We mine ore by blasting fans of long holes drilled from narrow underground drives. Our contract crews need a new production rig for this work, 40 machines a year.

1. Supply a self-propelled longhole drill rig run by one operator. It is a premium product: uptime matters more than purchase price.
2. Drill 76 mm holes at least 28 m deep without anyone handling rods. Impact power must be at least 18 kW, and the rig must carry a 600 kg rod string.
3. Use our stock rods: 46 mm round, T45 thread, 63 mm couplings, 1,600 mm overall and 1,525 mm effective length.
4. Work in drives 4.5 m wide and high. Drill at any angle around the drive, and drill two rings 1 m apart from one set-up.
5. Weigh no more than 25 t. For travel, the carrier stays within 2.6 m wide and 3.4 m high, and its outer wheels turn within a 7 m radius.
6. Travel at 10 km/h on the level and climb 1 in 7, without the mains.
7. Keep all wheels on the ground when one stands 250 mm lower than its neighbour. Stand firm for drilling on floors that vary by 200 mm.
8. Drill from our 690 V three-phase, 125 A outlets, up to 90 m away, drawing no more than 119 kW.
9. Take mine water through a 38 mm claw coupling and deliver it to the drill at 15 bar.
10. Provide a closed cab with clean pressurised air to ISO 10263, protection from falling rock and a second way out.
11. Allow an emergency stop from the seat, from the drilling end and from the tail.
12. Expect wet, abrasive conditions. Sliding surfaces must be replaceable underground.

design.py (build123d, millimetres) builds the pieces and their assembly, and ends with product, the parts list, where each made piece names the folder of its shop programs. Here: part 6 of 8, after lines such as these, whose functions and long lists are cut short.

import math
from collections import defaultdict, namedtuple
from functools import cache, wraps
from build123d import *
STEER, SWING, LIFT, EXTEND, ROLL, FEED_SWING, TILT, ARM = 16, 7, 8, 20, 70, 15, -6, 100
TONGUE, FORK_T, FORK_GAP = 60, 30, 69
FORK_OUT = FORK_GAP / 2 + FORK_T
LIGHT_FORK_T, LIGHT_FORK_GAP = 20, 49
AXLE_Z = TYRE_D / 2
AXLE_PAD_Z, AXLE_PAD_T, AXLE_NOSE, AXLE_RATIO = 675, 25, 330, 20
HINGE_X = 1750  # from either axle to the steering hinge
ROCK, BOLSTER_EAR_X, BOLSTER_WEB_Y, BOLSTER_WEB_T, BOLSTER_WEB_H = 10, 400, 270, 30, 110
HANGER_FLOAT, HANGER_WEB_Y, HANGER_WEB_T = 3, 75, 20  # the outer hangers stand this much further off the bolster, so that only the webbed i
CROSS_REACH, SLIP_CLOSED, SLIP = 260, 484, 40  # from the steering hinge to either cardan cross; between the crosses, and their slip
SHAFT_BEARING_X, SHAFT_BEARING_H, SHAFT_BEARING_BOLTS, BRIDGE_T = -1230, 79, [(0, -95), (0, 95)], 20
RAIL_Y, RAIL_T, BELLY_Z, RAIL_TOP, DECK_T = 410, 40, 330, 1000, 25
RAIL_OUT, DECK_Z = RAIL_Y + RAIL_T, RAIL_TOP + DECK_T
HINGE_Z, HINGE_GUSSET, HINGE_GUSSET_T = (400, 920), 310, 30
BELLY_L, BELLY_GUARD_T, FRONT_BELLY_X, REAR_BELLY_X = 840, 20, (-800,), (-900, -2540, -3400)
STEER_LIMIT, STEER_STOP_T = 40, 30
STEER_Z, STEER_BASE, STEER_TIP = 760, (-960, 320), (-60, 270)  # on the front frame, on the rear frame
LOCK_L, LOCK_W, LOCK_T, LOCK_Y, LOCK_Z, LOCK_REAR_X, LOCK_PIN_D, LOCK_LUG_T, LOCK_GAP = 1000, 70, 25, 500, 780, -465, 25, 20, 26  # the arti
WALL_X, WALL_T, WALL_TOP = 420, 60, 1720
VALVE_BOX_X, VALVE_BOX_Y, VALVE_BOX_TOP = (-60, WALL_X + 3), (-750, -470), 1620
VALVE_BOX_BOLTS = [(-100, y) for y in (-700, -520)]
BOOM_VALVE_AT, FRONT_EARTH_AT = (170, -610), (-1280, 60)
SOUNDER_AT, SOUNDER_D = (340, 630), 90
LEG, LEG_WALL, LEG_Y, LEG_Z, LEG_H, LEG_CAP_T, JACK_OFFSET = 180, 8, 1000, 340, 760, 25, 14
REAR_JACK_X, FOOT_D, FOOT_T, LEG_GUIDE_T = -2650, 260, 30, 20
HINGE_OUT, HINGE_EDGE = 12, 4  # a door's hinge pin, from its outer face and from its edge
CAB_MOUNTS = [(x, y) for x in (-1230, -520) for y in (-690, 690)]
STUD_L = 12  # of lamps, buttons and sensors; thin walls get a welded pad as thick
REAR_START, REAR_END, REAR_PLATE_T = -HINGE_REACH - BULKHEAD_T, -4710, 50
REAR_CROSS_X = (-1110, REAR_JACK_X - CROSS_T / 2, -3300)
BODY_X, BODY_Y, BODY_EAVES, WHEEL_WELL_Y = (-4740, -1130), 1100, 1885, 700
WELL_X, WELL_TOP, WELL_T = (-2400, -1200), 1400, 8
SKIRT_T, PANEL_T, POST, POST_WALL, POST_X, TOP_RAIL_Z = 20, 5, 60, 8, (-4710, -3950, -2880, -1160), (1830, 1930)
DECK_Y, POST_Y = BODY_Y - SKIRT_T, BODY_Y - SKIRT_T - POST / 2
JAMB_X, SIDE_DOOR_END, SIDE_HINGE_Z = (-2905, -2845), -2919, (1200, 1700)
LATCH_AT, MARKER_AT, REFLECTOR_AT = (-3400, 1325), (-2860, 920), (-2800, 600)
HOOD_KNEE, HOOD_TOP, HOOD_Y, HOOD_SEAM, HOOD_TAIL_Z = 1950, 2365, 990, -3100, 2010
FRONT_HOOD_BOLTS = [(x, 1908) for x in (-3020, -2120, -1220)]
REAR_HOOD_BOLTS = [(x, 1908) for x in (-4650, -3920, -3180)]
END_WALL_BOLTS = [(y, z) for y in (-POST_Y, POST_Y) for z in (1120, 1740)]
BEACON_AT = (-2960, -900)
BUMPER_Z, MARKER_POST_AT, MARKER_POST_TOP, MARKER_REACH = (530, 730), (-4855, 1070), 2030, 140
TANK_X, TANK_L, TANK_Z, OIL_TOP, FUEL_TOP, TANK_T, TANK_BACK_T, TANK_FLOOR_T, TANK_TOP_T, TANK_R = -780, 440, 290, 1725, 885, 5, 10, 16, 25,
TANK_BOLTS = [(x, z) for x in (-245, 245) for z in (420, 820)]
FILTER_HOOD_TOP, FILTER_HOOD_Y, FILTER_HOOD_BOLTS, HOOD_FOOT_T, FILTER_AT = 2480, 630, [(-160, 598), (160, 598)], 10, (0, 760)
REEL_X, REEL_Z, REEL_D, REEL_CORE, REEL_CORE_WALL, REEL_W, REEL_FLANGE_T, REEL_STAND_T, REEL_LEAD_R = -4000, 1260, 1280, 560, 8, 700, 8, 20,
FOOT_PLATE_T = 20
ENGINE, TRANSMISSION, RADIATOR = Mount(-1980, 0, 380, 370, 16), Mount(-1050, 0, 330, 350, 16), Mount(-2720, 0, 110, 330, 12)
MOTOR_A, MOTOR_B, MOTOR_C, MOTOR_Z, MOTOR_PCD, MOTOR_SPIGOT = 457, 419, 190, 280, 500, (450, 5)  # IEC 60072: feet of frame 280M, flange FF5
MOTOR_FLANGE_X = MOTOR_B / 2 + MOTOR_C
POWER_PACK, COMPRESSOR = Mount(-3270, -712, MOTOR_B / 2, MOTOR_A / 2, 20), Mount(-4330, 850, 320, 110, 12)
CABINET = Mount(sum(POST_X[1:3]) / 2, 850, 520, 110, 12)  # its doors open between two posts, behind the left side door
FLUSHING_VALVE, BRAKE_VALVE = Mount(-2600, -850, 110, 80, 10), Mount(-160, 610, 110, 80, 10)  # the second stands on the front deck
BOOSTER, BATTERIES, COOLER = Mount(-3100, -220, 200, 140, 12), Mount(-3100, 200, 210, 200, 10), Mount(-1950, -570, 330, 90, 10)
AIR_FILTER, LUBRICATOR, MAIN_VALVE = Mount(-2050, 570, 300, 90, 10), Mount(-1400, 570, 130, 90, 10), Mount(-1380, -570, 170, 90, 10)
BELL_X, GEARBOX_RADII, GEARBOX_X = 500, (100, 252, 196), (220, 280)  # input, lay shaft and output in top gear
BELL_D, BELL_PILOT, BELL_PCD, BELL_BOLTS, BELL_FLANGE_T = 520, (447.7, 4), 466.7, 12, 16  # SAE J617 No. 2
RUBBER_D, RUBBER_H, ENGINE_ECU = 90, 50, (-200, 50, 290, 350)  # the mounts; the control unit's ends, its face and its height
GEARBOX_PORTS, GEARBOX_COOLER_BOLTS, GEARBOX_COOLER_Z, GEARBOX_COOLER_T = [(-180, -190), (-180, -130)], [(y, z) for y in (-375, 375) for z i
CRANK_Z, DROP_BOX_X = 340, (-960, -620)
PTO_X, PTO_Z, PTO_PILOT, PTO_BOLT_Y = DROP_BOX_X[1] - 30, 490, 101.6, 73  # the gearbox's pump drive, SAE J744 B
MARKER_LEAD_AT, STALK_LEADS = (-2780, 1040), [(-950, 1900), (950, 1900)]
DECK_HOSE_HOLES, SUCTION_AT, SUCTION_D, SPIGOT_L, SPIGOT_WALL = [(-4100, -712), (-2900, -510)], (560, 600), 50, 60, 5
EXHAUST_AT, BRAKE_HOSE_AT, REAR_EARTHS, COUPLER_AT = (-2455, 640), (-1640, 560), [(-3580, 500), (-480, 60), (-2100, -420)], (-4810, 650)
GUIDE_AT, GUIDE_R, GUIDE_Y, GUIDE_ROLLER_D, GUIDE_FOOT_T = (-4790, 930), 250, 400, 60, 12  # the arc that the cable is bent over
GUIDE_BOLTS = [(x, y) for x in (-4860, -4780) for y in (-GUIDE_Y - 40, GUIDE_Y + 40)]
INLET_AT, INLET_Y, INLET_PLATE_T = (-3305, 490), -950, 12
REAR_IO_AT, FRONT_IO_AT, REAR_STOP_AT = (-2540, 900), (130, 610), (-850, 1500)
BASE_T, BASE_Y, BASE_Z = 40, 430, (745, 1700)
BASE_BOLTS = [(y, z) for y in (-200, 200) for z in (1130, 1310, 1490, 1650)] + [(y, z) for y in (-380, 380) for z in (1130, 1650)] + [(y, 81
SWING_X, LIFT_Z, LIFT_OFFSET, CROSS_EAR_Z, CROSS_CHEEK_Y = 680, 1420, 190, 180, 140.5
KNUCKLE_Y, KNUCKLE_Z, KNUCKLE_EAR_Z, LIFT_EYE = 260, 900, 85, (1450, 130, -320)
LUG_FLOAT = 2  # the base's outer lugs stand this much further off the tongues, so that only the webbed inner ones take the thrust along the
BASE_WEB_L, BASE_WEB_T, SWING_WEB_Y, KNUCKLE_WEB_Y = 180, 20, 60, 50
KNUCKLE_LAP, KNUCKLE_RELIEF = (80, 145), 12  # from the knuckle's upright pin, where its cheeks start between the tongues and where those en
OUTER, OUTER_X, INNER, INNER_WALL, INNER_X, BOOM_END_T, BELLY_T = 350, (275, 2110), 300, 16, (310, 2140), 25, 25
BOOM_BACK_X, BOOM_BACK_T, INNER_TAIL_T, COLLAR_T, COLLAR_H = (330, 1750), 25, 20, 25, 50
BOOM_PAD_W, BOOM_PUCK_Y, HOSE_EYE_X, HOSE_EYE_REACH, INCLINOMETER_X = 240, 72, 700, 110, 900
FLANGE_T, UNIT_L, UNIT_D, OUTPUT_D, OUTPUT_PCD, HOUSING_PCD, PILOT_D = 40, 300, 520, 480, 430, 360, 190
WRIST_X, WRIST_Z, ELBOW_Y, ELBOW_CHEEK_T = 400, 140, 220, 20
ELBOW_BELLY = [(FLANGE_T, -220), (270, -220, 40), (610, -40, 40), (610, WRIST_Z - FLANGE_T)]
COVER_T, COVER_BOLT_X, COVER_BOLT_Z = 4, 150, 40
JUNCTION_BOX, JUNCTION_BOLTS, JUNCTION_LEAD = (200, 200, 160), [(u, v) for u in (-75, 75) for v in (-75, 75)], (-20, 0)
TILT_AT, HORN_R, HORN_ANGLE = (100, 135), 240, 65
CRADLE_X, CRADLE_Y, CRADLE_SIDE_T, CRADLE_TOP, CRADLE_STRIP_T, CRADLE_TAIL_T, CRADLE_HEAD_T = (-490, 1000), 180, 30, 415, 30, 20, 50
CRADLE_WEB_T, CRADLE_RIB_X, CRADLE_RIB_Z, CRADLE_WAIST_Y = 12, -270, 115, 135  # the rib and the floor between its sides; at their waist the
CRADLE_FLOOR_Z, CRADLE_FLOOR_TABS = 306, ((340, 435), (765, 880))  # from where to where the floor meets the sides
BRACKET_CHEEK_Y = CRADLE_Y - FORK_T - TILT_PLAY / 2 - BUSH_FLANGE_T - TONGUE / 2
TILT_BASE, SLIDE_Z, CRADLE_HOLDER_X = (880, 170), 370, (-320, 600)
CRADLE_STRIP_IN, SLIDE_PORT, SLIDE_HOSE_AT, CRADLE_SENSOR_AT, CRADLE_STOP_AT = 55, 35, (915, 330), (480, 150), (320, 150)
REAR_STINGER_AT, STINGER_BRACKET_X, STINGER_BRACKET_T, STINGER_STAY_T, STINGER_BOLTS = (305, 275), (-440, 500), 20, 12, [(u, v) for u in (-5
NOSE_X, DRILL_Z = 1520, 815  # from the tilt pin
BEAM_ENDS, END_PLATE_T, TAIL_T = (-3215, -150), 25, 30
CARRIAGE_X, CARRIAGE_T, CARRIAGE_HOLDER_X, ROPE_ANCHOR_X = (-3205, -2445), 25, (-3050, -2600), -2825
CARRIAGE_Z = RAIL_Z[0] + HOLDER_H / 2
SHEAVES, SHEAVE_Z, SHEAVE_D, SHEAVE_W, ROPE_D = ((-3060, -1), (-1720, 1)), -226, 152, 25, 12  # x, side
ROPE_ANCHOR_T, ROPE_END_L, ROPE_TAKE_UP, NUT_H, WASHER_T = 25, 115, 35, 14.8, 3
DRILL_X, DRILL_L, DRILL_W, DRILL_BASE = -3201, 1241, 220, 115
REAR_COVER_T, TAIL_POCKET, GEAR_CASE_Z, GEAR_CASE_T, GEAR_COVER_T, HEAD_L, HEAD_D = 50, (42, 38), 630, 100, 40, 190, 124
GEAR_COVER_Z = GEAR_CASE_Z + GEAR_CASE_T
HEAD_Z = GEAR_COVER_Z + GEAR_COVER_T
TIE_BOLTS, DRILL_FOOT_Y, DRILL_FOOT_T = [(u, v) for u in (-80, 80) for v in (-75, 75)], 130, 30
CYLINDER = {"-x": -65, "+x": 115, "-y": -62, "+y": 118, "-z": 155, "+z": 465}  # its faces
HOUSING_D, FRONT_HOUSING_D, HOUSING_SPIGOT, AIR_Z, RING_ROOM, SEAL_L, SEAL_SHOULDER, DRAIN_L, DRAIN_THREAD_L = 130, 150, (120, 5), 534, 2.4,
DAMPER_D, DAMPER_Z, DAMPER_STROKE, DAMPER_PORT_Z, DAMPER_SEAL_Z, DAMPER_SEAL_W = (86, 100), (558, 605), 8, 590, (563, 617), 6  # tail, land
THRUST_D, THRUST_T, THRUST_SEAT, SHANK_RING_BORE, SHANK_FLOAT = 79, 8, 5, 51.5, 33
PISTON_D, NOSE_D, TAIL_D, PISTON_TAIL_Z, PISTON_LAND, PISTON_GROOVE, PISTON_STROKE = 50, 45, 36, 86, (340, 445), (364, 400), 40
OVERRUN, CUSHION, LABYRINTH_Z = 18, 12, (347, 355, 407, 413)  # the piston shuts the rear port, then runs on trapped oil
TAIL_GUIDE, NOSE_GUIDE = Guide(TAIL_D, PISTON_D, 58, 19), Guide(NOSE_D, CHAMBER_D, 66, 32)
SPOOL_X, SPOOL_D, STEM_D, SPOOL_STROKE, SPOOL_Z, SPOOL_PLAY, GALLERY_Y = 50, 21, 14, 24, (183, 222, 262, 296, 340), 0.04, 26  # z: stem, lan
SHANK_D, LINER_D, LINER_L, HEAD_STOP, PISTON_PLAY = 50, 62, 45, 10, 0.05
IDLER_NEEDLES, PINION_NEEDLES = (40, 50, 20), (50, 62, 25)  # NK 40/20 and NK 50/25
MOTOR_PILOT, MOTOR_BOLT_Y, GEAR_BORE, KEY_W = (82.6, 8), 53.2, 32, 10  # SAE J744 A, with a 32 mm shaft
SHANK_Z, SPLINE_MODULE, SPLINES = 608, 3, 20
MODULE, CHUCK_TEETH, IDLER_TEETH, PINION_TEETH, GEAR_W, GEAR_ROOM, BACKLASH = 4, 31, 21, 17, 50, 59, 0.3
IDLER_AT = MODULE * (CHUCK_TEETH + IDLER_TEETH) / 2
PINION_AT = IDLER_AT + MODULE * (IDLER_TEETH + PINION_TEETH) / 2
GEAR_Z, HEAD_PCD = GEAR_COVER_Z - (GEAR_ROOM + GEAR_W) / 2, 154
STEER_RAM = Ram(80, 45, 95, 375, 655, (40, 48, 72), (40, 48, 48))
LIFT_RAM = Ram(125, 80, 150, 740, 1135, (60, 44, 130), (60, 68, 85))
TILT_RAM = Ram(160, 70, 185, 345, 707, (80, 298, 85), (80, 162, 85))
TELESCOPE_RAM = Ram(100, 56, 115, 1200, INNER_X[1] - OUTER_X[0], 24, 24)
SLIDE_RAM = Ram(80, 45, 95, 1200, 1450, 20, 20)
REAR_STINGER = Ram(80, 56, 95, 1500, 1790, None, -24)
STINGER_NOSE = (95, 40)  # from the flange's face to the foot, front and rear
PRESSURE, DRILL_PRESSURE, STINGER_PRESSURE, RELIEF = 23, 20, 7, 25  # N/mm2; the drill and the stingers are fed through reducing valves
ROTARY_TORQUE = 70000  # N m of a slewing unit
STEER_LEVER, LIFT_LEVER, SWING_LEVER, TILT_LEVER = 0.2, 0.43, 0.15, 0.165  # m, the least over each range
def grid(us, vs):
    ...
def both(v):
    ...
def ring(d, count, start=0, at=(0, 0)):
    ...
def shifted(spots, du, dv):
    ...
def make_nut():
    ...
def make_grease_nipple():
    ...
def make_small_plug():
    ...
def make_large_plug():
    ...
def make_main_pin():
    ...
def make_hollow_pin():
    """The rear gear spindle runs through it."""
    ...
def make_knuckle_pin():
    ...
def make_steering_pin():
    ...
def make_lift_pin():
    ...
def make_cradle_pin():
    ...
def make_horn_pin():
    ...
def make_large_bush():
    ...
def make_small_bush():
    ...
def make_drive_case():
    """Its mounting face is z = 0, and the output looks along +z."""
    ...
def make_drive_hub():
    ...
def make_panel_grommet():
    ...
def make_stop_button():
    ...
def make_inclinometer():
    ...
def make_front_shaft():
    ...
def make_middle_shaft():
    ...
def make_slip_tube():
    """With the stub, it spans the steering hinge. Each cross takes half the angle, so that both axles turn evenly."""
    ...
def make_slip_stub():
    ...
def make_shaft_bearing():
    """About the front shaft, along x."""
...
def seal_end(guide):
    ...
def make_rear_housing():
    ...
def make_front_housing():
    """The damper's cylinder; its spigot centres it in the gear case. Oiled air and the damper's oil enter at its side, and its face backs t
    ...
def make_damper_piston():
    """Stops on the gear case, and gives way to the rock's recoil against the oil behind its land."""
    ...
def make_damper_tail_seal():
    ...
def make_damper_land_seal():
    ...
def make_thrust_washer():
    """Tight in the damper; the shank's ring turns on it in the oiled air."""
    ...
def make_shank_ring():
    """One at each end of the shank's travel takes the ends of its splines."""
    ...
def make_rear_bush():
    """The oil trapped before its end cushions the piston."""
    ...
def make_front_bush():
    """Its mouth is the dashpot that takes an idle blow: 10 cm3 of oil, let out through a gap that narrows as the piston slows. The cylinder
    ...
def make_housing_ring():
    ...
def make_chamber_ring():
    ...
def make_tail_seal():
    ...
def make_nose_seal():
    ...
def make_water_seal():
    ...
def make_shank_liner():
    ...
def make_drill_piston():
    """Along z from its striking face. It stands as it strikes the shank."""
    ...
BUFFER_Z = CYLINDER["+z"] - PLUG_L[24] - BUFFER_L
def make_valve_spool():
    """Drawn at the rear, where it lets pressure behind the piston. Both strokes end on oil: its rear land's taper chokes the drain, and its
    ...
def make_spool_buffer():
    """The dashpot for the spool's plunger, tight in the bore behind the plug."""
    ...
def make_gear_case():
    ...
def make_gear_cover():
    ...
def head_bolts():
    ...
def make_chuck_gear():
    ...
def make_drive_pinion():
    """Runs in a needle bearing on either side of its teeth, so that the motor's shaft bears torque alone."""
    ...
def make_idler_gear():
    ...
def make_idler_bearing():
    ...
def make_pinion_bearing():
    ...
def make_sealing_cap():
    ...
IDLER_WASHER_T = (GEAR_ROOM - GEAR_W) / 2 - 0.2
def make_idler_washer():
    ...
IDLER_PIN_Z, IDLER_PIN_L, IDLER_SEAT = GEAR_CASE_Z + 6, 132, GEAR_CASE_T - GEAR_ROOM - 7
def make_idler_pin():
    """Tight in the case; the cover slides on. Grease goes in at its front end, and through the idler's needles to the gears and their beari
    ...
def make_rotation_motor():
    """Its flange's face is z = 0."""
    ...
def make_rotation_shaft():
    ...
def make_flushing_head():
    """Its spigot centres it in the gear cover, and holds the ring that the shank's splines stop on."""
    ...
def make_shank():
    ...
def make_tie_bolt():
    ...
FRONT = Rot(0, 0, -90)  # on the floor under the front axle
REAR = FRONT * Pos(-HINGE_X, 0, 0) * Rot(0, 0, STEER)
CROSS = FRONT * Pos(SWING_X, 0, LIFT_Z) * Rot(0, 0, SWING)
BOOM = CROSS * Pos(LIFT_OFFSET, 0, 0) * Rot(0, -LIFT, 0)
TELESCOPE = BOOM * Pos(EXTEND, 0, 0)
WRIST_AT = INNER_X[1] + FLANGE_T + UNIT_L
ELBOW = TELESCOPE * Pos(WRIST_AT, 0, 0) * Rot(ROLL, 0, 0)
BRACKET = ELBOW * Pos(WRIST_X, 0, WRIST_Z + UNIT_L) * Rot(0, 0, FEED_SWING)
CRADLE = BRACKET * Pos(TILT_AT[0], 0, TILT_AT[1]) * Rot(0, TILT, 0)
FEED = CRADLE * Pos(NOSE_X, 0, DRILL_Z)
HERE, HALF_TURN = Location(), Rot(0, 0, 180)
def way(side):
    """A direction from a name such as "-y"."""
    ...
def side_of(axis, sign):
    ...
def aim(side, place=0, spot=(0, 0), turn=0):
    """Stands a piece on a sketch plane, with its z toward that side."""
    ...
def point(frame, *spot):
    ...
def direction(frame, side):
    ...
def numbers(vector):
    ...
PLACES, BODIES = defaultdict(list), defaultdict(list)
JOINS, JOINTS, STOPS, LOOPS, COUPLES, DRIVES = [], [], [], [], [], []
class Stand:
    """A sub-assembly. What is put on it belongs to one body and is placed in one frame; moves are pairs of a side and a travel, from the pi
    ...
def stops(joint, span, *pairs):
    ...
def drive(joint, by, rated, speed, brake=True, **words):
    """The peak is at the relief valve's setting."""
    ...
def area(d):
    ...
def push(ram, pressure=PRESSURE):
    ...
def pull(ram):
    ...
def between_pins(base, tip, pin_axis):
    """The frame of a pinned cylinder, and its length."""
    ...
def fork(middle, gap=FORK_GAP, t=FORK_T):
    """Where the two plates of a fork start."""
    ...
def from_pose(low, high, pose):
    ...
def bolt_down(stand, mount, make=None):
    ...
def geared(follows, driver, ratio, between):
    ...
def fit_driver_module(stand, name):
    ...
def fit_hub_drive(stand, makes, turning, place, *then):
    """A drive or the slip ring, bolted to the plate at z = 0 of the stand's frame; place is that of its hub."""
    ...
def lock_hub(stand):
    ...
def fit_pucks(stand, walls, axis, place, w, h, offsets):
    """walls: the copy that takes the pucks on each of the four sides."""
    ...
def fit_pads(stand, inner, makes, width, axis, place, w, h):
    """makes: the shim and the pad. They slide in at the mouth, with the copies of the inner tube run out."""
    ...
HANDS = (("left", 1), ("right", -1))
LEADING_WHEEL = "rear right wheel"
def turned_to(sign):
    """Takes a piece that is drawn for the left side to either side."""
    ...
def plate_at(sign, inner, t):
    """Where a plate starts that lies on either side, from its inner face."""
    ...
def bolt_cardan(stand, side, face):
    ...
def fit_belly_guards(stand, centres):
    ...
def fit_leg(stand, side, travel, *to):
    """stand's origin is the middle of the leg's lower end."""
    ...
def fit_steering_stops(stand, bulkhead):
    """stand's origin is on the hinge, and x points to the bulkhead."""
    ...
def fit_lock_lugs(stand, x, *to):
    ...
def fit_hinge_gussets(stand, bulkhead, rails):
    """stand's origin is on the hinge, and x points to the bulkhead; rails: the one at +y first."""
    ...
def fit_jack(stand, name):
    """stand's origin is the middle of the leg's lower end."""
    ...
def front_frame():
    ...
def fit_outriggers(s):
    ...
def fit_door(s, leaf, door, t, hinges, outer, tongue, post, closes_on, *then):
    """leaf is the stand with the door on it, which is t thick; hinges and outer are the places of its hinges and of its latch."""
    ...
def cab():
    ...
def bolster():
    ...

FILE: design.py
def rear_frame():
    s = Stand("rear frame", REAR)
    deck = s.put(make_rear_deck, Pos(0, 0, RAIL_TOP))
    rails = [s.weld(make_rear_rail, Pos(0, plate_at(sign, RAIL_Y, RAIL_T), 0), "-z", deck) for _, sign in HANDS]
    for x in REAR_CROSS_X:
        s.weld(make_cross_plate, Pos(x, 0, 0), "-z", deck, *rails, travel=700)
    end = s.weld(make_rear_bulkhead, Pos(REAR_START, 0, 0), "+x", deck, *rails)
    s.weld(make_hinge_shelf, Pos(REAR_START, 0, HINGE_Z[1] - TONGUE / 2) * HALF_TURN, "-z", end, *rails, travel=650)
    tail = s.weld(make_tail_plate, Pos(REAR_END, 0, 0), "-x", deck, *rails)
    bumper = s.weld(make_bumper, HERE, "-x", tail)
    for z in HINGE_Z:
        s.bush(make_large_bush, s.weld(make_hinge_tongue, Pos(0, 0, z - TONGUE / 2) * HALF_TURN, "+x", end), "hinge", "z")
    fit_steering_stops(s.at(HALF_TURN), end)
    fit_hinge_gussets(s.at(HALF_TURN), end, rails[::-1])
    s.weld(make_inlet_plate, Pos(0, INLET_Y, 0), "-z", deck)
    under = s.at(Pos(-HINGE_X, 0, AXLE_Z))
    hang = lambda face: [under.weld(make_bolster_hanger, Pos(plate_at(sign, face, FORK_T), 0, 0), "-z", deck, travel=700) for sign in (-1, 1)]
    inner = hang(BOLSTER_EAR_X - FORK_OUT)
    for (_, sign), rail in zip(HANDS, rails):
        for x, hanger in zip(both(BOLSTER_EAR_X - FORK_OUT + FORK_T / 2), inner):
            under.weld(make_hanger_wing, Pos(x, 0, 0) * turned_to(sign), "-z", deck, rail, hanger, travel=700)
        under.weld(make_hanger_web, Pos(0, plate_at(sign, HANGER_WEB_Y, HANGER_WEB_T), 0), "-z", deck, *inner, travel=700)
    hang(BOLSTER_EAR_X + FORK_GAP / 2 + HANGER_FLOAT)
    fit_lock_lugs(s, LOCK_REAR_X, rails[0], end)
    for (hand, sign), rail in zip(HANDS, rails):
        out, foot = side_of("y", sign), Pos(REAR_JACK_X, sign * (RAIL_OUT + LEG / 2), LEG_Z) * turned_to(sign)
        for start in fork(STEER_Z, LIGHT_FORK_GAP, LIGHT_FORK_T):
            s.weld(make_steering_horn, Pos(STEER_TIP[0], sign * STEER_TIP[1], start) * HALF_TURN, "+x", end)
        fit_leg(s.at(foot), "+z", 800, rail)
        s.weld(make_reel_stand, Pos(REEL_X, plate_at(sign, REEL_STAND_Y, REEL_STAND_T), REEL_Z), "+z", deck)
        skirt = s.weld(make_skirt, Pos(0, plate_at(sign, DECK_Y, SKIRT_T), 0), out, deck, tail)
        s.weld(make_well_end, Pos(WELL_X[0] - WELL_T / 2, 0, 0) * turned_to(sign), "+z", deck, s.weld(make_wheel_well, Pos(sum(WELL_X) / 2, 0, 0) * turned_to(sign), "+z", deck))
        posts = [s.weld(make_body_post if 0 < k < 3 else make_corner_post, Pos(x, sign * POST_Y, 0) * turned_to(k - 1), "+z", skirt if k < 3 else deck) for k, x in enumerate(POST_X)]
        s.weld(make_top_rail, Pos(0, sign * (BODY_Y - POST / 2), 0), "+z", *posts)
        s.weld(make_door_jamb, Pos(0, plate_at(sign, DECK_Y, SKIRT_T + PANEL_T), 0), out, posts[2])
        cap = s.weld(make_bumper_cap, Pos(0, plate_at(sign, DECK_Y, SKIRT_T), 0), "-x", bumper, travel=200)
        marker = s.at(Pos(MARKER_POST_AT[0], sign * MARKER_POST_AT[1], 0))
        marker.weld(make_post_cap, Pos(0, 0, MARKER_POST_TOP), "+z", marker.weld(make_marker_post, HERE, "+z", bumper, cap))
        marker.stud(make_stalk_lamp, "+z", MARKER_POST_TOP + STUD_L, (-MARKER_REACH, 0))
        s.stud(make_side_marker, out, sign * BODY_Y, MARKER_AT)
        s.stud(make_reflector, out, sign * BODY_Y, REFLECTOR_AT)
        fit_jack(s.at(foot), f"rear {hand} jack")
    s.put(make_water_inlet, aim("-y", INLET_Y, INLET_AT), "-y", 220)
    s.bolt(10, 20, "-y", INLET_Y - 8, *INLET_BOLTS)
    s.stud(make_cable_plug, "+z", BUMPER_Z[1], COUPLER_AT)
    s.bolt(8, 12, "+z", DECK_Z, *REAR_EARTHS)
    axle, plates = bolster()
    s.take("rear axle", axle, "-z", 500)
    STOPS.extend({"joint": "axle rock", "at": sign * ROCK, "between": [plate, rail]} for (_, sign), plate, rail in zip(HANDS, plates, rails))
    for make, sign in ((make_hollow_pin, 1), (make_main_pin, -1)):
        s.pin(make, 80, side_of("x", sign), sign * (BOLSTER_EAR_X + FORK_OUT + HANGER_FLOAT) - HINGE_X, (0, AXLE_Z))
    s.at(body="drive line").put(make_rear_shaft, aim("-x", DROP_BOX_X[0], (0, AXLE_Z)), "+x", 1000)
    return s

def fit_steering(s, rear):
    for hand, sign in HANDS:
        base, tip = point(FRONT, STEER_BASE[0], sign * STEER_BASE[1], STEER_Z), point(REAR, STEER_TIP[0], sign * STEER_TIP[1], STEER_Z)
        frame, length = between_pins(base, tip, way("+z"))
        barrel_body, rod_body, out = f"{hand} steering barrel", f"{hand} steering rod", length - STEER_RAM.closed
        ram = Stand(barrel_body, frame, s.steps)
        pair = ram.cylinder((make_steering_barrel, make_steering_rod), HERE, (barrel_body, rod_body), out, "+x", 500)
        ram.joint(barrel_body, "hinge", s.body, "+y", both(15))
        ram.at(body=rod_body).slide(rod_body, barrel_body, "+x", from_pose(0, STEER_RAM.stroke, out), pair)
        LOOPS.append({"between": [rod_body, rear.body], "at": numbers(tip), "axis": [0, 0, 1]})
        s.pin(make_steering_pin, 40, "-z", STEER_Z - LIGHT_FORK_GAP / 2 - LIGHT_FORK_T, (STEER_BASE[0], sign * STEER_BASE[1]), turn=90)
    return pair


def fit_hinge_shaft(s, rear):
    front, middle = s.at(Pos(CROSS_REACH - HINGE_X, 0, AXLE_Z), "front cardan"), rear.at(Pos(-CROSS_REACH, 0, AXLE_Z), "drive line")
    first, second = front.at(body="cardan cross"), middle.at(body="second cardan cross")
    tube, stub = front.at(Rot(0, 0, STEER / 2), "slip tube"), middle.at(Rot(0, 0, -STEER / 2), "slip stub")
    bed = s.at(Pos(SHAFT_BEARING_X, 0, AXLE_Z))
    pair = [tube.enter(make_slip_tube, aim("-x")), stub.enter(make_slip_stub, aim("+x"))]
    s.step([front.enter(make_front_shaft, aim("+x", turn=90)), middle.enter(make_middle_shaft, aim("-x", turn=90)), first.enter(make_cardan_cross), second.enter(make_cardan_cross),
            *pair, bed.enter(make_shaft_bearing)], "-x", HINGE_X - AXLE_NOSE + 150)
    bolt_cardan(s.at(body=front.body), "-x", -AXLE_NOSE)
    bed.bolt(16, 45, "-z", -SHAFT_BEARING_H - BRIDGE_T, *SHAFT_BEARING_BOLTS)
    front.joint(front.body, "hinge", s.body, "+x")
    first.joint(first.body, "hinge", front.body, "+y", both(25))
    tube.joint(tube.body, "hinge", first.body, "+z", from_pose(*both(25), STEER / 2))
    stub.slide(stub.body, tube.body, "-x", from_pose(0, SLIP, (front.frame.position - middle.frame.position).length - SLIP_CLOSED), pair)
    second.joint(second.body, "hinge", middle.body, "+y", both(25))
    LOOPS.append({"between": [stub.body, second.body], "at": numbers(second.frame.position), "axis": [0, 0, 1]})


def fit_reel(s):
    reel = s.aside(aim("+y", 0, (REEL_X, REEL_Z), turn=-90), "cable reel")
    spindle = reel.put(make_reel_shaft)
    flange = reel.weld(make_reel_flange, Pos(0, 0, -REEL_W / 2 - REEL_FLANGE_T), "-z", spindle)
    core = reel.weld(make_reel_core, HERE, "+z", flange, travel=REEL_W + 100)
    reel.weld(make_reel_flange, Pos(0, 0, REEL_W / 2), "+z", spindle, core)
    reel.steps.append({"put": [reel.enter(make_trailing_cable)], "in_place": "wound"})
    s.take("cable reel", reel, "+z", 1400)
    for makes, flip in (((make_slip_ring_case, make_slip_ring_rotor), HERE), ((make_drive_case, make_drive_hub), Rot(180, 0, 0))):
        end = Stand(s.body, reel.frame * flip * Pos(0, 0, -REEL_STAND_Y - REEL_STAND_T), s.steps)
        pair = fit_hub_drive(end, makes, reel.body, HERE, "+x", 1000)
        lock_hub(end.at(body=reel.body))
    reel.joint("cable reel", "hinge", s.body, "+z")
    drive("cable reel", pair, 1000, 240)


def fit_drive_line(s):
    """Engine and transmission, which turn all four wheels. They are bolted together at the bell, and lowered onto rubber as one."""
    unit, names = s.aside(), ("crankshaft", "lay shaft", "drive line")
    box, bed = (unit.at(Pos(mount.x, mount.y, DECK_Z)) for mount in (TRANSMISSION, ENGINE))
    shafts = [box.at(Pos(0, 0, z), name) for z, name in zip(GEARBOX_Z, names)]
    wheels = [stand.enter(make) for stand, make in zip(shafts, (make_input_shaft, make_lay_shaft, make_output_shaft))]
    box.step([box.enter(make_transmission), *wheels])
    engine = bed.step([bed.enter(make_engine), bed.enter(make_crankshaft, Pos(0, 0, CRANK_Z), names[0])], "-x", 100)
    for spot in bell_bolts(0):
        box.at(Pos(0, 0, CRANK_Z)).bolt(10, 35, "+x", GEARBOX_START + BELL_FLANGE_T, spot, then=(Vector(0, *spot).normalized(), 300))
    s.stud(make_engine_mount, "+z", DECK_Z, *RUBBER_MOUNTS)
    s.take("engine and gearbox", unit, "+z", 1000)
    s.bolt(ENGINE.m, 40, "+z", DECK_Z + RUBBER_H + FOOT_PLATE_T, *RUBBER_MOUNTS)
    s.put(make_engine_pump, aim("+x", PTO_X, (0, DECK_Z + PTO_Z)), "+x", 30, "+z", 600)
    s.bolt(12, 35, "+x", PTO_X + 16, *grid(both(PTO_BOLT_Y), [DECK_Z + PTO_Z]))
    for x, side in zip(DROP_BOX_X, ("-x", "+x")):
        bolt_cardan(s.at(body="drive line"), side, x)
    for stand in shafts:
        stand.joint(stand.body, "hinge", s.body, "+x")
    for k in (0, 1):
        geared(names[k], names[k + 1], -GEARBOX_RADII[k + 1] / GEARBOX_RADII[k], wheels[k:k + 2])
    drive(LEADING_WHEEL, engine, 52000, 338)  # all wheels together in first gear, at nine tenths efficiency; 12 km/h in top gear


def fit_power_units(s):
    bolt_down(s, RADIATOR, make_radiator)
    core = s.at(Pos(RADIATOR.x - 80, RADIATOR.y, DECK_Z))
    core.put(make_gearbox_cooler, HERE, "-x", 20, "+z", 800)
    core.bolt(10, 25, "-x", -6, *GEARBOX_COOLER_BOLTS)
    for make, mount in ((make_booster, BOOSTER), (make_batteries, BATTERIES), (make_oil_cooler, COOLER), (make_air_filter, AIR_FILTER),
                        (make_lubricator, LUBRICATOR), (make_valve_bank, MAIN_VALVE), (make_flushing_valve, FLUSHING_VALVE), (make_compressor, COMPRESSOR), (make_cabinet, CABINET)):
        bolt_down(s, mount, make)
    pack = s.aside(Pos(POWER_PACK.x, POWER_PACK.y, DECK_Z))
    flange = pack.at(aim("-x", -MOTOR_FLANGE_X, (0, MOTOR_Z)))
    spindle = flange.at(body="pack shaft")
    motor = pack.step([pack.enter(make_pack_motor), spindle.enter(make_pack_rotor)])
    pumps = flange.step([flange.enter(make_pumps), spindle.enter(make_pump_shaft)], "+z", MOTOR_SHAFT_L + 20)
    JOINS.append([pumps[1], motor[1], "press"])  # a keyed coupling
    spindle.joint("pack shaft", "hinge", s.body, "+z")
    drive("pack shaft", motor, 580, 6 * 1480, brake=False)
    flange.bolt(16, 40, "+z", 20, *ring(MOTOR_PCD, 8, 22.5))
    s.take("power pack", pack, "+z", 1000)
    for sign in (-1, 1):  # the feet lie under the stator's ribs
        s.bolt(POWER_PACK.m, 40, "+z", DECK_Z + FOOT_PLATE_T, *grid([POWER_PACK.x + x for x in both(POWER_PACK.dx)], [POWER_PACK.y + sign * POWER_PACK.dy]), then=(side_of("y", sign), 70, "+z", 1000))
    fit_driver_module(s.at(Pos(*REAR_IO_AT, DECK_Z)), "rear module")


def fit_tank(s, name, makes, top, sign):
    side = s.at(Pos(TANK_X, 0, 0) * turned_to(sign))
    tank = side.aside()
    wall = tank.put(makes[0])
    shell = tank.weld(makes[1], HERE, "+y", wall)
    tank.weld(make_tank_floor, Pos(0, 0, TANK_Z), "-z", wall, shell)
    lid = tank.weld(make_tank_top, Pos(0, 0, top), "+z", wall, shell)
    tank.stud(make_small_plug, "-z", TANK_Z, FILTER_AT)
    if top == OIL_TOP:
        for end, start in (("+x", TANK_L / 2), ("-x", -TANK_L / 2 - SPIGOT_L)):  # for the power pack, and for the engine's pump
            tank.weld(make_suction_spigot, Pos(start, *SUCTION_AT), end, shell)
    tank.put(makes[2], Pos(*FILTER_AT, top + TANK_TOP_T), "+z", 430)
    tank.bolt(10, 25, "+z", top + TANK_TOP_T + 15, *shifted(FILTER_BOLTS, *FILTER_AT))
    side.take(name, tank, "+y", 700)
    side.bolt(16, 35, "+y", TANK_Y, *TANK_BOLTS)
    return side


def fit_filter_hood(s):
    hood, face = s.aside(), OIL_TOP + TANK_TOP_T
    sheet = hood.put(make_filter_hood)
    hood.weld(make_filter_hood_foot, Pos(0, 0, face), "-y", sheet)
    hood.weld(make_filter_hood_lid, Pos(0, 0, FILTER_HOOD_TOP), "+z", sheet)
    s.take("filter hood", hood, "+z", 300)
    s.bolt(10, 20, "+z", face + HOOD_FOOT_T, *FILTER_HOOD_BOLTS, then=("-y", 150))


def fit_rear_body(s):
    for make, start, side in ((make_engine_wall, BODY_X[1], "+x"), (make_tail_wall, BODY_X[0] - PANEL_T, "-x")):
        wall = s.aside()
        sheet = wall.put(make, Pos(start, 0, 0))
        if side == "-x":
            wall.padded_stud(make_stop_button, sheet, side, start, REAR_STOP_AT)
            wall.step([wall.enter(make_panel_grommet, aim(side, start, at)) for at in STALK_LEADS], side, 15)
        s.take(make.label, wall, "+z", 1100)
        s.bolt(8, 16, side, start + PANEL_T * (side == "+x"), *END_WALL_BOLTS)
    for k, (hand, sign) in enumerate(HANDS, 1):
        out, place = side_of("y", sign), Pos(0, plate_at(sign, BODY_Y, PANEL_T), 0)
        s.step([s.enter(make, place) for make in (make_rear_panel, make_arch_panel)], out, 100)
        s.bolt(8, 16, out, sign * HOOD_OUT, *PANEL_BOLTS)
        door = s.aside(body=f"{hand} side door")
        hinges = [Pos(SIDE_DOOR_END + HINGE_EDGE, sign * (HOOD_OUT + HINGE_OUT), z) * (Rot(0, 180, 0) if sign > 0 else HALF_TURN) for z in SIDE_HINGE_Z]
        fit_door(s, door, door.put(make_side_door, place), PANEL_T, hinges, aim(out, sign * HOOD_OUT, LATCH_AT, 180 * (sign > 0)), make_side_door_tongue, f"Door jamb-{k}", f"Skirt-{k}", "+y", 1000)
    hood = s.aside()
    hood.padded_stud(make_beacon, hood.put(make_front_hood), "+z", HOOD_TOP, BEACON_AT)
    s.take("front hood", hood, "+z", 550)
    s.put(make_rear_hood, HERE, "+z", 550)
    for _, sign in HANDS:
        s.bolt(8, 16, side_of("y", sign), sign * HOOD_OUT, *FRONT_HOOD_BOLTS, *REAR_HOOD_BOLTS)


def carrier():
    s = front_frame()
    rear = Stand("rear frame", REAR, s.steps)
    fit_outriggers(s)
    fit_hinge_shaft(s, rear)
    pair = fit_steering(s, rear)
    rear.take("rear frame", rear_frame(), "-x", 800)
    for z, sign in zip(HINGE_Z, (-1, 1)):
        s.pin(make_main_pin, 80, side_of("z", sign), z + sign * FORK_OUT, (-HINGE_X, 0))
    for _, sign in HANDS:
        rear.pin(make_steering_pin, 40, "-z", STEER_Z - LIGHT_FORK_GAP / 2 - LIGHT_FORK_T, (STEER_TIP[0], sign * STEER_TIP[1]))
    span = from_pose(*both(STEER_LIMIT), STEER)
    rear.joint("steer", "hinge", s.body, "+z", span)
    stops("steer", span, ("Steering stop-1", "Steering stop-4"), ("Steering stop-2", "Steering stop-3"))
    drive("steer", pair, (push(STEER_RAM) + pull(STEER_RAM)) * STEER_LEVER, 12)
    fit_reel(rear)
    fit_drive_line(rear)
    fit_power_units(rear)
    fit_belly_guards(rear, REAR_BELLY_X)
    fit_belly_guards(s, FRONT_BELLY_X)
    fit_rear_body(rear)
    rear.put(make_cable_guide, HERE, "-x", 300)
    rear.bolt(12, 25, "+z", BUMPER_Z[1] + GUIDE_FOOT_T, *GUIDE_BOLTS)
    fit_filter_hood(fit_tank(rear, "oil tank", (make_oil_tank_back, make_oil_tank_shell, make_return_filter), OIL_TOP, -1))
    fit_tank(rear, "fuel tank", (make_fuel_tank_back, make_fuel_tank_shell, make_fuel_filler), FUEL_TOP, 1)
    bolt_down(s, BOOM_VALVE, make_valve_bank)
    bolt_down(s, BRAKE_VALVE, make_brake_valve)
    cover = s.aside()
    cover.weld(make_valve_cover_end, Pos(0, VALVE_BOX_Y[0] - 3, 0), "-y", cover.put(make_valve_cover))
    s.take("valve cover", cover, "+z", 750)
    s.bolt(8, 16, "+z", DECK_Z + 3, *VALVE_BOX_BOLTS)
    s.bolt(8, 16, "+x", VALVE_BOX_X[1], *((y, RAIL_TOP + DECK_T / 2) for _, y in VALVE_BOX_BOLTS))
    s.bolt(8, 12, "+z", DECK_Z, FRONT_EARTH_AT)
    fit_driver_module(s.at(Pos(*FRONT_IO_AT, DECK_Z)), "front module")
    s.stud(make_sounder, "+z", DECK_Z, SOUNDER_AT)
    s.take("cab", cab(), "+z", 1000)
    s.bolt(16, 50, "-z", RAIL_TOP, *CAB_MOUNTS)
    return s


# ---------------------------------------------------------------- Assembly of the boom


def fit_base_lugs(s, plate, lug, web, ear_z, web_y):
    """s's origin is on the pins' axis, midway between the two tongues."""
    lower = s.weld(lug, Pos(0, 0, plate_at(-1, ear_z - FORK_OUT, FORK_T)), "+x", plate)
    webs = [s.weld(web, Pos(0, y, 0), "+x", plate, lower) for y in both(web_y)]
    s.weld(lug, Pos(0, 0, ear_z - FORK_OUT), "+x", plate, *webs)
    for sign in (-1, 1):
        s.weld(lug, Pos(0, 0, plate_at(sign, ear_z + FORK_GAP / 2 + LUG_FLOAT, FORK_T)), "+x", plate)


def boom_base():
    s = Stand("front frame", FRONT)
    plate = s.put(make_boom_base, Pos(WALL_X + WALL_T, 0, 0))
    fit_base_lugs(s.at(Pos(SWING_X, 0, LIFT_Z)), plate, make_swing_lug, make_swing_web, CROSS_EAR_Z, SWING_WEB_Y)
    for y in both(KNUCKLE_Y):
        fit_base_lugs(s.at(Pos(SWING_X, y, KNUCKLE_Z)), plate, make_knuckle_lug, make_knuckle_web, KNUCKLE_EAR_Z, KNUCKLE_WEB_Y)
    return s


def cross_joint():
    s = Stand("cross joint", CROSS)
    ear = s.put(make_cross_ear, Pos(0, 0, -CROSS_EAR_Z - TONGUE / 2))
    cheeks = [s.weld(make_cross_cheek, Pos(LIFT_OFFSET, y - TONGUE / 2, 0), "+z", ear) for y in both(CROSS_CHEEK_Y)]
    ears = [ear, s.weld(make_cross_ear, Pos(0, 0, CROSS_EAR_Z - TONGUE / 2), "+z", *cheeks)]
    for ear, cheek in zip(ears, cheeks):
        s.bush(make_large_bush, ear, "ear", "z")
        s.bush(make_large_bush, cheek, "cheek", "y")
    s.joint("swing", "hinge", "front frame", "+z", from_pose(-45, 45, SWING))
    return s


def inner_boom():
    s, tip = Stand("telescope", TELESCOPE), INNER_X[1]
    tube = s.put(make_inner_tube)
    flange = s.weld(make_tip_flange, Pos(tip, 0, 0), "+x", tube)
    s.weld(make_inner_tail, Pos(INNER_X[0] - INNER_TAIL_T, 0, 0), "-x", tube)
    s.dowels(flange, "+x", tip + FLANGE_T, OUTPUT_DOWELS)
    fit_pucks(s, [tube] * 4, "x", BOOM_PUCK_X, INNER, INNER, both(BOOM_PUCK_Y))
    pair = s.cylinder((make_telescope_barrel, make_telescope_rod), Pos(OUTER_X[0] - EXTEND, 0, 0), ("boom", s.body), EXTEND, "-x", 1900)
    s.bolt(24, 70, "+x", tip + FLANGE_T)
    s.slide("telescope", "boom", "+x", from_pose(0, TELESCOPE_RAM.stroke, EXTEND), pair, pull(TELESCOPE_RAM), 100)
    unit = s.step([s.enter(make_rotary_output, aim("+x", WRIST_AT)), Stand("elbow", ELBOW).enter(make_rotary_housing, aim("+x"))], "+x", 100)
    s.bolt(20, 70, "-x", tip, *OUTPUT_BOLTS)
    Stand("elbow", ELBOW).joint("roll-over", "hinge", s.body, "+x", from_pose(-180, 180, ROLL))
    drive("roll-over", unit, ROTARY_TORQUE, 9)
    return s


def fit_lift_cylinder(s, hand, sign):
    pivot, ball = point(FRONT, SWING_X, sign * KNUCKLE_Y, KNUCKLE_Z), point(BOOM, LIFT_EYE[0], sign * LIFT_EYE[1], LIFT_EYE[2])
    knuckle = Stand(f"{hand} knuckle", Plane(pivot, (ball.X - pivot.X, ball.Y - pivot.Y, 0), (0, 0, 1)).location)
    frame, length = between_pins(ball, point(knuckle.frame, LIFT_OFFSET, 0, 0), direction(knuckle.frame, "-y"))
    barrel_body, rod_body, out = f"{hand} lift barrel", f"{hand} lift rod", length - LIFT_RAM.closed
    ram = Stand(barrel_body, frame, s.steps)
    pair = [ram.enter(make_lift_barrel), ram.enter(make_lift_rod, Pos(out, 0, 0), rod_body)]
    s.step([*pair, s.enter(make_eye_ball, Pos(LIFT_EYE[0], sign * LIFT_EYE[1], LIFT_EYE[2]))], "-z", 250)
    s.pin(make_knuckle_pin, 60, side_of("y", sign), sign * (LIFT_EYE[1] + FORK_OUT), LIFT_EYE[::2])
    tongue = knuckle.put(make_knuckle_tongue, Pos(0, 0, -KNUCKLE_EAR_Z - TONGUE / 2))
    cheeks = [knuckle.weld(make_knuckle_cheek, Pos(LIFT_OFFSET, start, 0), "+x", tongue) for start in fork(0)]
    spine = knuckle.weld(make_knuckle_back, Pos(KNUCKLE_LAP[0], 0, 0), "+z", tongue, *cheeks)
    for copy in (tongue, knuckle.weld(make_knuckle_tongue, Pos(0, 0, KNUCKLE_EAR_Z - TONGUE / 2), "-x", *cheeks, spine)):
        knuckle.bush(make_small_bush, copy, "knuckle", "z")
    fitted = Stand(knuckle.body, knuckle.frame, s.steps)
    fitted.take(knuckle.body, knuckle, "-x", 200)
    fitted.pin(make_knuckle_pin, 60, side_of("y", sign), sign * FORK_OUT, (LIFT_OFFSET, 0))
    knuckle.joint(knuckle.body, "hinge", "front frame", "+z", both(60))
    knuckle.at(Pos(LIFT_OFFSET, 0, 0), rod_body).joint(rod_body, "hinge", knuckle.body, "-y", both(35))
    ram.slide(barrel_body, rod_body, "-x", from_pose(0, LIFT_RAM.stroke, out), pair)
    LOOPS.append({"between": [barrel_body, s.body], "at": numbers(ball), "type": "ball"})
    return pair


def boom():
    s = Stand("boom", BOOM)
    tube = s.put(make_outer_tube)
    s.weld(make_boom_end, Pos(OUTER_X[0] - BOOM_END_T, 0, 0), "-x", tube)
    for x in (BOOM_PAD_X - 18 - COLLAR_T, BOOM_PAD_X + 18):  # either side of the pads' screws
        s.weld(make_boom_collar, Pos(x, 0, 0), "+x", tube, travel=200)
    s.weld(make_boom_back, Pos(0, 0, OUTER / 2), "+z", tube)
    belly = s.weld(make_belly_plate, Pos(0, 0, -OUTER / 2 - BELLY_T), "-z", tube)
    for _, sign in HANDS:
        s.weld(make_root_plate, Pos(0, plate_at(sign, OUTER / 2, FORK_T), 0), side_of("y", sign), tube)
        for start in fork(sign * LIFT_EYE[1]):
            s.weld(make_boom_lug, Pos(LIFT_EYE[0], start, LIFT_EYE[2]), "-z", belly)
    s.weld(make_hose_eye, Pos(HOSE_EYE_X, -OUTER / 2 - HOSE_EYE_REACH, 0), "-y", tube)
    s.take("inner boom", inner_boom(), "+x", 1900)
    s.bolt(24, 55, "-x", OUTER_X[0] - BOOM_END_T)
    fit_pads(s, BODIES["telescope"] + BODIES["elbow"], (make_boom_shim, make_boom_pad), BOOM_PAD_W, "x", BOOM_PAD_X, OUTER, OUTER)
    s.stud(make_inclinometer, "+z", OUTER / 2 + BOOM_BACK_T, (INCLINOMETER_X, 0))
    s.take("cross joint", cross_joint(), "-x", 300)
    s.pin(make_lift_pin, 80, "-y", -OUTER / 2 - FORK_T, travel=450)
    s.joint("lift", "hinge", "cross joint", "-y", from_pose(-15, 30, LIFT))
    left, right = (fit_lift_cylinder(s, hand, sign) for hand, sign in HANDS)
    drive("lift", left, 2 * push(LIFT_RAM) * LIFT_LEVER, 5, **{"with": "swing"})
    drive("swing", right, (push(LIFT_RAM) + pull(LIFT_RAM)) * SWING_LEVER, 8, **{"with": "lift"})
    return s


def fit_boom(s):
    s.take("boom base", boom_base(), "+z", 50, "+x", 700)
    s.bolt(24, 70, "+x", WALL_X + WALL_T + BASE_T, *BASE_BOLTS)
    s.take("boom", boom(), "+x", 600)
    for sign in (-1, 1):
        s.pin(make_main_pin, 80, side_of("z", sign), LIFT_Z + sign * (CROSS_EAR_Z + FORK_OUT + LUG_FLOAT), (SWING_X, 0))
        for y in both(KNUCKLE_Y):
            s.pin(make_knuckle_pin, 60, side_of("z", sign), KNUCKLE_Z + sign * (KNUCKLE_EAR_Z + FORK_OUT + LUG_FLOAT), (SWING_X, y))


def fit_wrist(rig):
    s, elbow = Stand("elbow", ELBOW, rig.steps), Stand("elbow", ELBOW)
    wall = elbow.put(make_elbow_back)
    top = elbow.weld(make_elbow_top, Pos(0, 0, WRIST_Z - FLANGE_T), "+x", wall)
    for _, sign in HANDS:
        elbow.weld(make_elbow_cheek, Pos(0, plate_at(sign, ELBOW_Y - ELBOW_CHEEK_T, ELBOW_CHEEK_T), 0), side_of("y", sign), wall, top)
    elbow.dowels(wall, "-x", 0, HOUSING_DOWELS)
    elbow.dowels(top, "+z", WRIST_Z, shifted(HOUSING_DOWELS, WRIST_X, 0))
    s.take("elbow", elbow, "+x", 250)
    s.bolt(24, 70, "+x", FLANGE_T, *HOUSING_BOLTS)
    head, bracket = Stand("bracket", BRACKET, rig.steps), Stand("bracket", BRACKET)
    unit = s.step([s.enter(make_rotary_housing, aim("-z", WRIST_Z, (WRIST_X, 0))), head.enter(make_rotary_output, aim("-z", -UNIT_L))], "+z", 320)
    s.bolt(24, 70, "-z", WRIST_Z - FLANGE_T, *shifted(HOUSING_BOLTS, WRIST_X, 0))
    cover = s.aside()
    cover.put(make_elbow_cover)
    cover.at(JUNCTION_SEAT).put(make_junction_box, HERE, "+z", 30)
    cover.at(JUNCTION_SEAT).bolt(8, 16, "-z", -COVER_T, *JUNCTION_BOLTS)
    s.take("elbow cover", cover, "-z", 350)
    s.bolt(8, 16, "-z", ELBOW_BELLY[0][1] - COVER_T, *grid([COVER_BOLT_X], COVER_BOLT_Y))
    s.bolt(8, 16, "+x", ELBOW_BELLY[-1][0] + COVER_T, *grid(COVER_BOLT_Y, [COVER_BOLT_Z]))
    plate = bracket.put(make_bracket_disc)
    for y in both(BRACKET_CHEEK_Y):
        bracket.bush(make_large_bush, bracket.weld(make_bracket_cheek, Pos(0, y - TONGUE / 2, 0), "+z", plate), "tilt", "y", TILT_AT)
    bracket.dowels(plate, "-z", 0, OUTPUT_DOWELS)
    head.take("bracket", bracket, "+z", 100)
    head.bolt(20, 70, "+z", FLANGE_T, *BRACKET_BOLTS)
    head.joint("feed swing", "hinge", s.body, "+z", from_pose(-105, 105, FEED_SWING))
    drive("feed swing", unit, ROTARY_TORQUE, 9)
    fitted = Stand("cradle", CRADLE, rig.steps)
    fitted.take("cradle", cradle(), "+z", 400)
    fitted.pin(make_cradle_pin, 80, "-y", -CRADLE_Y, travel=400)
    head.pin(make_horn_pin, 80, "-y", -BRACKET_CHEEK_Y - TONGUE / 2, HORN_AT, travel=400)


def fit_stinger(s, name, makes, ram, nose):
    """s's origin is on the face that the flange lies on, and x points out."""
    pair = s.cylinder(makes, Pos(nose - ram.closed, 0, 0), (s.body, name), 0, "+x", ram.closed)
    s.bolt(12, 35, "+x", 20, *STINGER_BOLTS)
    rod = s.at(body=name)
    rod.put(make_stinger_foot, aim("+x", nose), "+x", 50)
    rod.slide(name, s.body, "+x", (0, ram.stroke), pair, push(ram, STINGER_PRESSURE), 200)

def cradle():
    s, (x0, x1) = Stand("cradle", CRADLE), CRADLE_X
    head = s.put(make_cradle_head, Pos(x1 - CRADLE_HEAD_T, 0, 0))
    sides = [s.weld(make_cradle_side, Pos(0, plate_at(sign, CRADLE_Y, CRADLE_SIDE_T), 0), side_of("y", sign), head) for _, sign in HANDS]
    tail = s.weld(make_cradle_tail, Pos(x0, 0, 0), "-x", *sides)
    rib = s.weld(make_cradle_rib, Pos(CRADLE_RIB_X, 0, 0), "+z", *sides, travel=300)
    s.weld(make_cradle_floor, Pos(0, 0, CRADLE_FLOOR_Z), "+z", head, *sides)
    for (_, sign), side in zip(HANDS, sides):
        y, inward = plate_at(sign, CRADLE_Y - FORK_T, FORK_T), side_of("y", -sign)
        s.weld(make_cradle_strip, Pos(0, 0, CRADLE_TOP - CRADLE_STRIP_T / 2) * Rot(90 - 90 * sign, 0, 0), "+z", side, head, tail, rib)
        s.weld(make_tilt_lug, Pos(0, y, 0), inward, side)
        s.weld(make_cylinder_boss, Pos(TILT_BASE[0], y, TILT_BASE[1]), inward, side)
    brackets = [s.weld(make_stinger_bracket, Pos(x, *REAR_STINGER_AT), "+y", sides[0]) for x in STINGER_BRACKET_X]
    for z in (-80, 80 - STINGER_STAY_T):
        s.weld(make_stinger_stay, Pos(0, 0, REAR_STINGER_AT[1] + z), "+y", sides[0], brackets[0], travel=200)
    for make, at in ((make_inclinometer, CRADLE_SENSOR_AT), (make_stop_button, CRADLE_STOP_AT)):
        s.padded_stud(make, sides[1], "-y", -CRADLE_Y - CRADLE_SIDE_T, at)
    horn, pin_axis = point(BRACKET, HORN_AT[0], 0, HORN_AT[1]), direction(CRADLE, "+y")
    frame, length = between_pins(point(CRADLE, TILT_BASE[0], 0, TILT_BASE[1]), horn, pin_axis)
    ram, out = Stand("tilt barrel", frame, s.steps), length - TILT_RAM.closed
    pair = ram.cylinder((make_tilt_barrel, make_tilt_rod), HERE, (ram.body, "tilt rod"), out, "+z", 350)
    s.pin(make_cradle_pin, 80, "-y", -CRADLE_Y, TILT_BASE, travel=400)
    s.joint("tilt", "hinge", "bracket", "+y", from_pose(-20, 70, TILT))
    drive("tilt", pair, pull(TILT_RAM) * TILT_LEVER, 6)
    ram.joint(ram.body, "hinge", s.body, "+y", both(10))
    ram.at(body="tilt rod").slide("tilt rod", ram.body, "+x", from_pose(0, TILT_RAM.stroke, out), pair)
    LOOPS.append({"between": ["tilt rod", "bracket"], "at": numbers(horn), "axis": numbers(pin_axis)})
    base = x1 - CRADLE_HEAD_T
    out = base - SLIDE_RAM.closed - NOSE_X - BEAM_ENDS[0]
    pair = s.cylinder((make_slide_barrel, make_slide_rod), Pos(base, 0, SLIDE_Z) * HALF_TURN, (s.body, "feed"), out, "-x", SLIDE_RAM.closed + 20)
    s.bolt(20, 80, "+x", x1, (0, SLIDE_Z))
    Stand("feed", FEED).slide("module slide", s.body, "+x", (out - SLIDE_RAM.stroke, out), pair, pull(SLIDE_RAM), 100)
    fit_stinger(s.at(Pos(STINGER_BRACKET_X[0], *REAR_STINGER_AT) * HALF_TURN), "rear stinger", (make_rear_stinger_barrel, make_rear_stinger_rod), REAR_STINGER, STINGER_NOSE[1])
    return s


# ---------------------------------------------------------------- Assembly of the drilling module

DRILL = FEED * aim("+x", DRILL_X)


def fit_housing(s, name, makes, sizes, end):
    """A housing with its seal, bush and O-ring, at that end of the cylinder."""
    half = s.aside(aim(end, CYLINDER[end]))
    housing = half.put(makes[0])
    half.join("press", makes[1], aim("-z", seal_end(sizes)), "-z", housing, travel=seal_end(sizes) + 10)
    guide = half.join("press", makes[2], HERE, "-z", housing, travel=sizes.end + 10)
    half.put(makes[3], Pos(0, 0, RING_ROOM / 2), "-z", 150)
    s.take(name, half, "-z", 200)
    return guide


def fit_damper(s, case):
    """The front housing then slides over it."""
    damper = s.aside(body="damper")
    piston = damper.put(make_damper_piston)
    damper.join("press", make_thrust_washer, Pos(0, 0, DAMPER_FACE - THRUST_SEAT), "+z", piston, travel=20)
    seals = [damper.put(make, Pos(0, 0, z), "-z", z - DAMPER_Z[0] + 10) for make, z in zip((make_damper_tail_seal, make_damper_land_seal), DAMPER_SEAL_Z)]
    s.take("damper", damper, "-z", 60)
    damper.joint("damper", "slide", s.body, "+z", (-DAMPER_STROKE, 0), holds_by=[seals[1], "Front housing-1"])
    stops("damper", (-DAMPER_STROKE, 0), (piston, "Front housing-1"), (piston, case))


def fit_oil_ways(s, fitting, makes):
    for w in OIL_WAYS.values():
        if w.fitting == fitting:
            s.stud(makes[w.m], w.side, CYLINDER[w.side], w.at)


def fit_drill_cylinder(s):
    valve = s.aside()
    cylinder, slider = valve.put(make_drill_cylinder), valve.at(Pos(SPOOL_X, 0, 0), "spool")
    spool = slider.put(make_valve_spool, HERE, "+z", CYLINDER["+z"] - SPOOL_Z[0] + 10)
    buffer = valve.join("press", make_spool_buffer, Pos(SPOOL_X, 0, BUFFER_Z), "+z", cylinder, travel=50)
    fit_oil_ways(valve, "plug", {16: make_small_plug, 24: make_large_plug})
    s.take("drill cylinder", valve, "-z", 50)
    slider.joint("spool", "slide", s.body, "+z", (0, SPOOL_STROKE), holds_by="load")
    stops("spool", (0, SPOOL_STROKE), (spool, cylinder), (spool, buffer))
    return cylinder


def anchor_rope(s, t):
    """s's origin is on the face that the rope leaves, of a plate so thick."""
    end = s.aside()
    end.put(make_rope_end)
    end.put(make_nut, HERE, "-z", 70)
    s.take(f"rope end {len(PLACES['Rope end'])}", end, "+z", 60)
    s.put(make_nut, aim("-z", -t), "-z", 30)


def rock_drill():
    s, meshed = Stand("carriage", DRILL), Rot(0, 0, 90)
    shank, idler, pinion = (s.at(Pos(0, y, 0) * meshed, body) for body, y in (("shank", 0), ("idler", IDLER_AT), ("pinion", PINION_AT)))
    floor = GEAR_COVER_Z - GEAR_ROOM
    case = s.put(make_gear_case, Pos(0, 0, GEAR_CASE_Z))
    s.join("press", make_large_bush, aim("-z", floor), "+z", case, travel=100)
    s.join("press", make_pinion_bearing, Pos(0, PINION_AT, floor - PINION_NEEDLES[2]), "+z", case, travel=100)
    s.join("press", make_idler_pin, Pos(0, IDLER_AT, IDLER_PIN_Z), "+z", case)
    motor = s.step([s.enter(make_rotation_motor, Pos(0, PINION_AT, GEAR_CASE_Z)), pinion.enter(make_rotation_shaft, Pos(0, 0, GEAR_CASE_Z))], "-z", 110)
    s.bolt(12, 35, "-z", GEAR_CASE_Z - 16, *grid(both(MOTOR_BOLT_Y), [PINION_AT]), then=("+y", 200))
    driver = pinion.join("press", make_drive_pinion, HERE, "+z", motor[1], travel=110)
    s.put(make_idler_washer, Pos(0, IDLER_AT, floor), "+z", 110)
    wheel = idler.aside(Pos(0, 0, GEAR_Z))
    middle = wheel.put(make_idler_gear)
    for side, start in (("-z", 0), ("+z", GEAR_W - IDLER_NEEDLES[2])):
        wheel.join("press", make_idler_bearing, Pos(0, 0, start), side, middle, travel=30)
    s.take("idler", wheel, "+z", 100)
    s.put(make_idler_washer, Pos(0, IDLER_AT, GEAR_COVER_Z - IDLER_WASHER_T), "+z", 60)
    chuck = shank.put(make_chuck_gear, HERE, "+z", 110)
    cover = s.aside()
    lid = cover.put(make_gear_cover, Pos(0, 0, GEAR_COVER_Z))
    cover.join("press", make_large_bush, aim("+z", GEAR_COVER_Z), "-z", lid, travel=40)
    cover.join("press", make_pinion_bearing, Pos(0, PINION_AT, GEAR_COVER_Z), "-z", lid, travel=40)
    cover.join("press", make_sealing_cap, Pos(0, PINION_AT, HEAD_Z - 7), "+z", lid, travel=20)
    s.take("gear cover", cover, "+z", 60)
    s.stud(make_grease_nipple, "+z", IDLER_PIN_Z + IDLER_PIN_L, (0, IDLER_AT))
    string = shank.at(body="drill string")
    adapter = string.put(make_shank, HERE, "+z", 190)
    rings = [shank.put(make_shank_ring, Pos(0, 0, SHANK_RING_Z[0]), "-z", 60)]
    head = s.aside(Pos(0, 0, HEAD_Z))
    housing, first, second = head.put(make_flushing_head), HEAD_STOP + LINER_L, HEAD_L - LINER_L
    for make, place in ((make_shank_liner, aim("-z", first)), (make_water_seal, Pos(0, 0, first)), (make_water_seal, aim("-z", second)), (make_shank_liner, Pos(0, 0, second))):
        head.join("press", make, place, "+z", housing, travel=HEAD_L)
    rings.append(head.join("press", make_shank_ring, Pos(0, 0, -THRUST_T), "-z", housing, travel=20))
    string.joint("shank float", "slide", shank.body, "+z", (0, SHANK_FLOAT), holds_by="load")
    stops("shank float", (0, SHANK_FLOAT), *((adapter, ring) for ring in rings))
    s.take("flushing head", head, "+z", DRILL_L - HEAD_Z + 10)
    s.bolt(12, 50, "+z", HEAD_Z + 20, *head_bolts())
    fit_damper(s, case)
    fit_housing(s, "front housing", (make_front_housing, make_nose_seal, make_front_bush, make_chamber_ring), NOSE_GUIDE, "+z")
    cylinder = fit_drill_cylinder(s)
    hammer = s.at(body="piston")
    piston = hammer.put(make_drill_piston, aim("-z", SHANK_Z), "-z", SHANK_Z - CYLINDER["-z"] + 10)
    cushion = fit_housing(s, "rear housing", (make_rear_housing, make_tail_seal, make_rear_bush, make_housing_ring), TAIL_GUIDE, "-z")
    s.put(make_drill_rear_cover, HERE, "-z", 50)
    s.step([s.enter(make_tie_bolt, aim("-z", 0, at)) for at in TIE_BOLTS], "-z", HEAD_Z)
    span = (-PISTON_STROKE - OVERRUN - CUSHION, 0)
    hammer.joint("percussion", "slide", s.body, "+z", span)
    stops("percussion", span, (piston, cushion), (piston, adapter))
    drive("percussion", (cylinder, piston), DRILL_PRESSURE * (area(NOSE_D) - area(TAIL_D)), 12000, brake=False)
    for name, stand in (("rotation", shank), ("idler", idler), ("pinion", pinion)):
        stand.joint(name, "hinge", s.body, "+z")
    COUPLES.append({"follows": "idler", "drive": "rotation", "ratio": -CHUCK_TEETH / IDLER_TEETH, "between": [middle, chuck]})
    COUPLES.append({"follows": "pinion", "drive": "idler", "ratio": -IDLER_TEETH / PINION_TEETH, "between": [driver, middle]})
    drive("rotation", motor, 600 * CHUCK_TEETH / PINION_TEETH, 1080, brake=False)
    return s


def carriage():
    s = Stand("carriage", FEED)
    plate = s.put(make_carriage, Pos(0, 0, CARRIAGE_Z))
    s.weld(make_rope_anchor, Pos(ROPE_ANCHOR_X, 0, 0), "-z", plate)
    for _, side in SHEAVES:
        anchor_rope(s.at(aim(side_of("x", side), ROPE_ANCHOR_X + side * ROPE_ANCHOR_T / 2, (side * ROPE_Y, SHEAVE_Z + ROPE_R))), ROPE_ANCHOR_T)
    s.take("rock drill", rock_drill(), "+z", 100)
    s.bolt(16, 50, "+z", DRILL_FOOT_T - DRILL_BASE, *drill_feet())
    return s
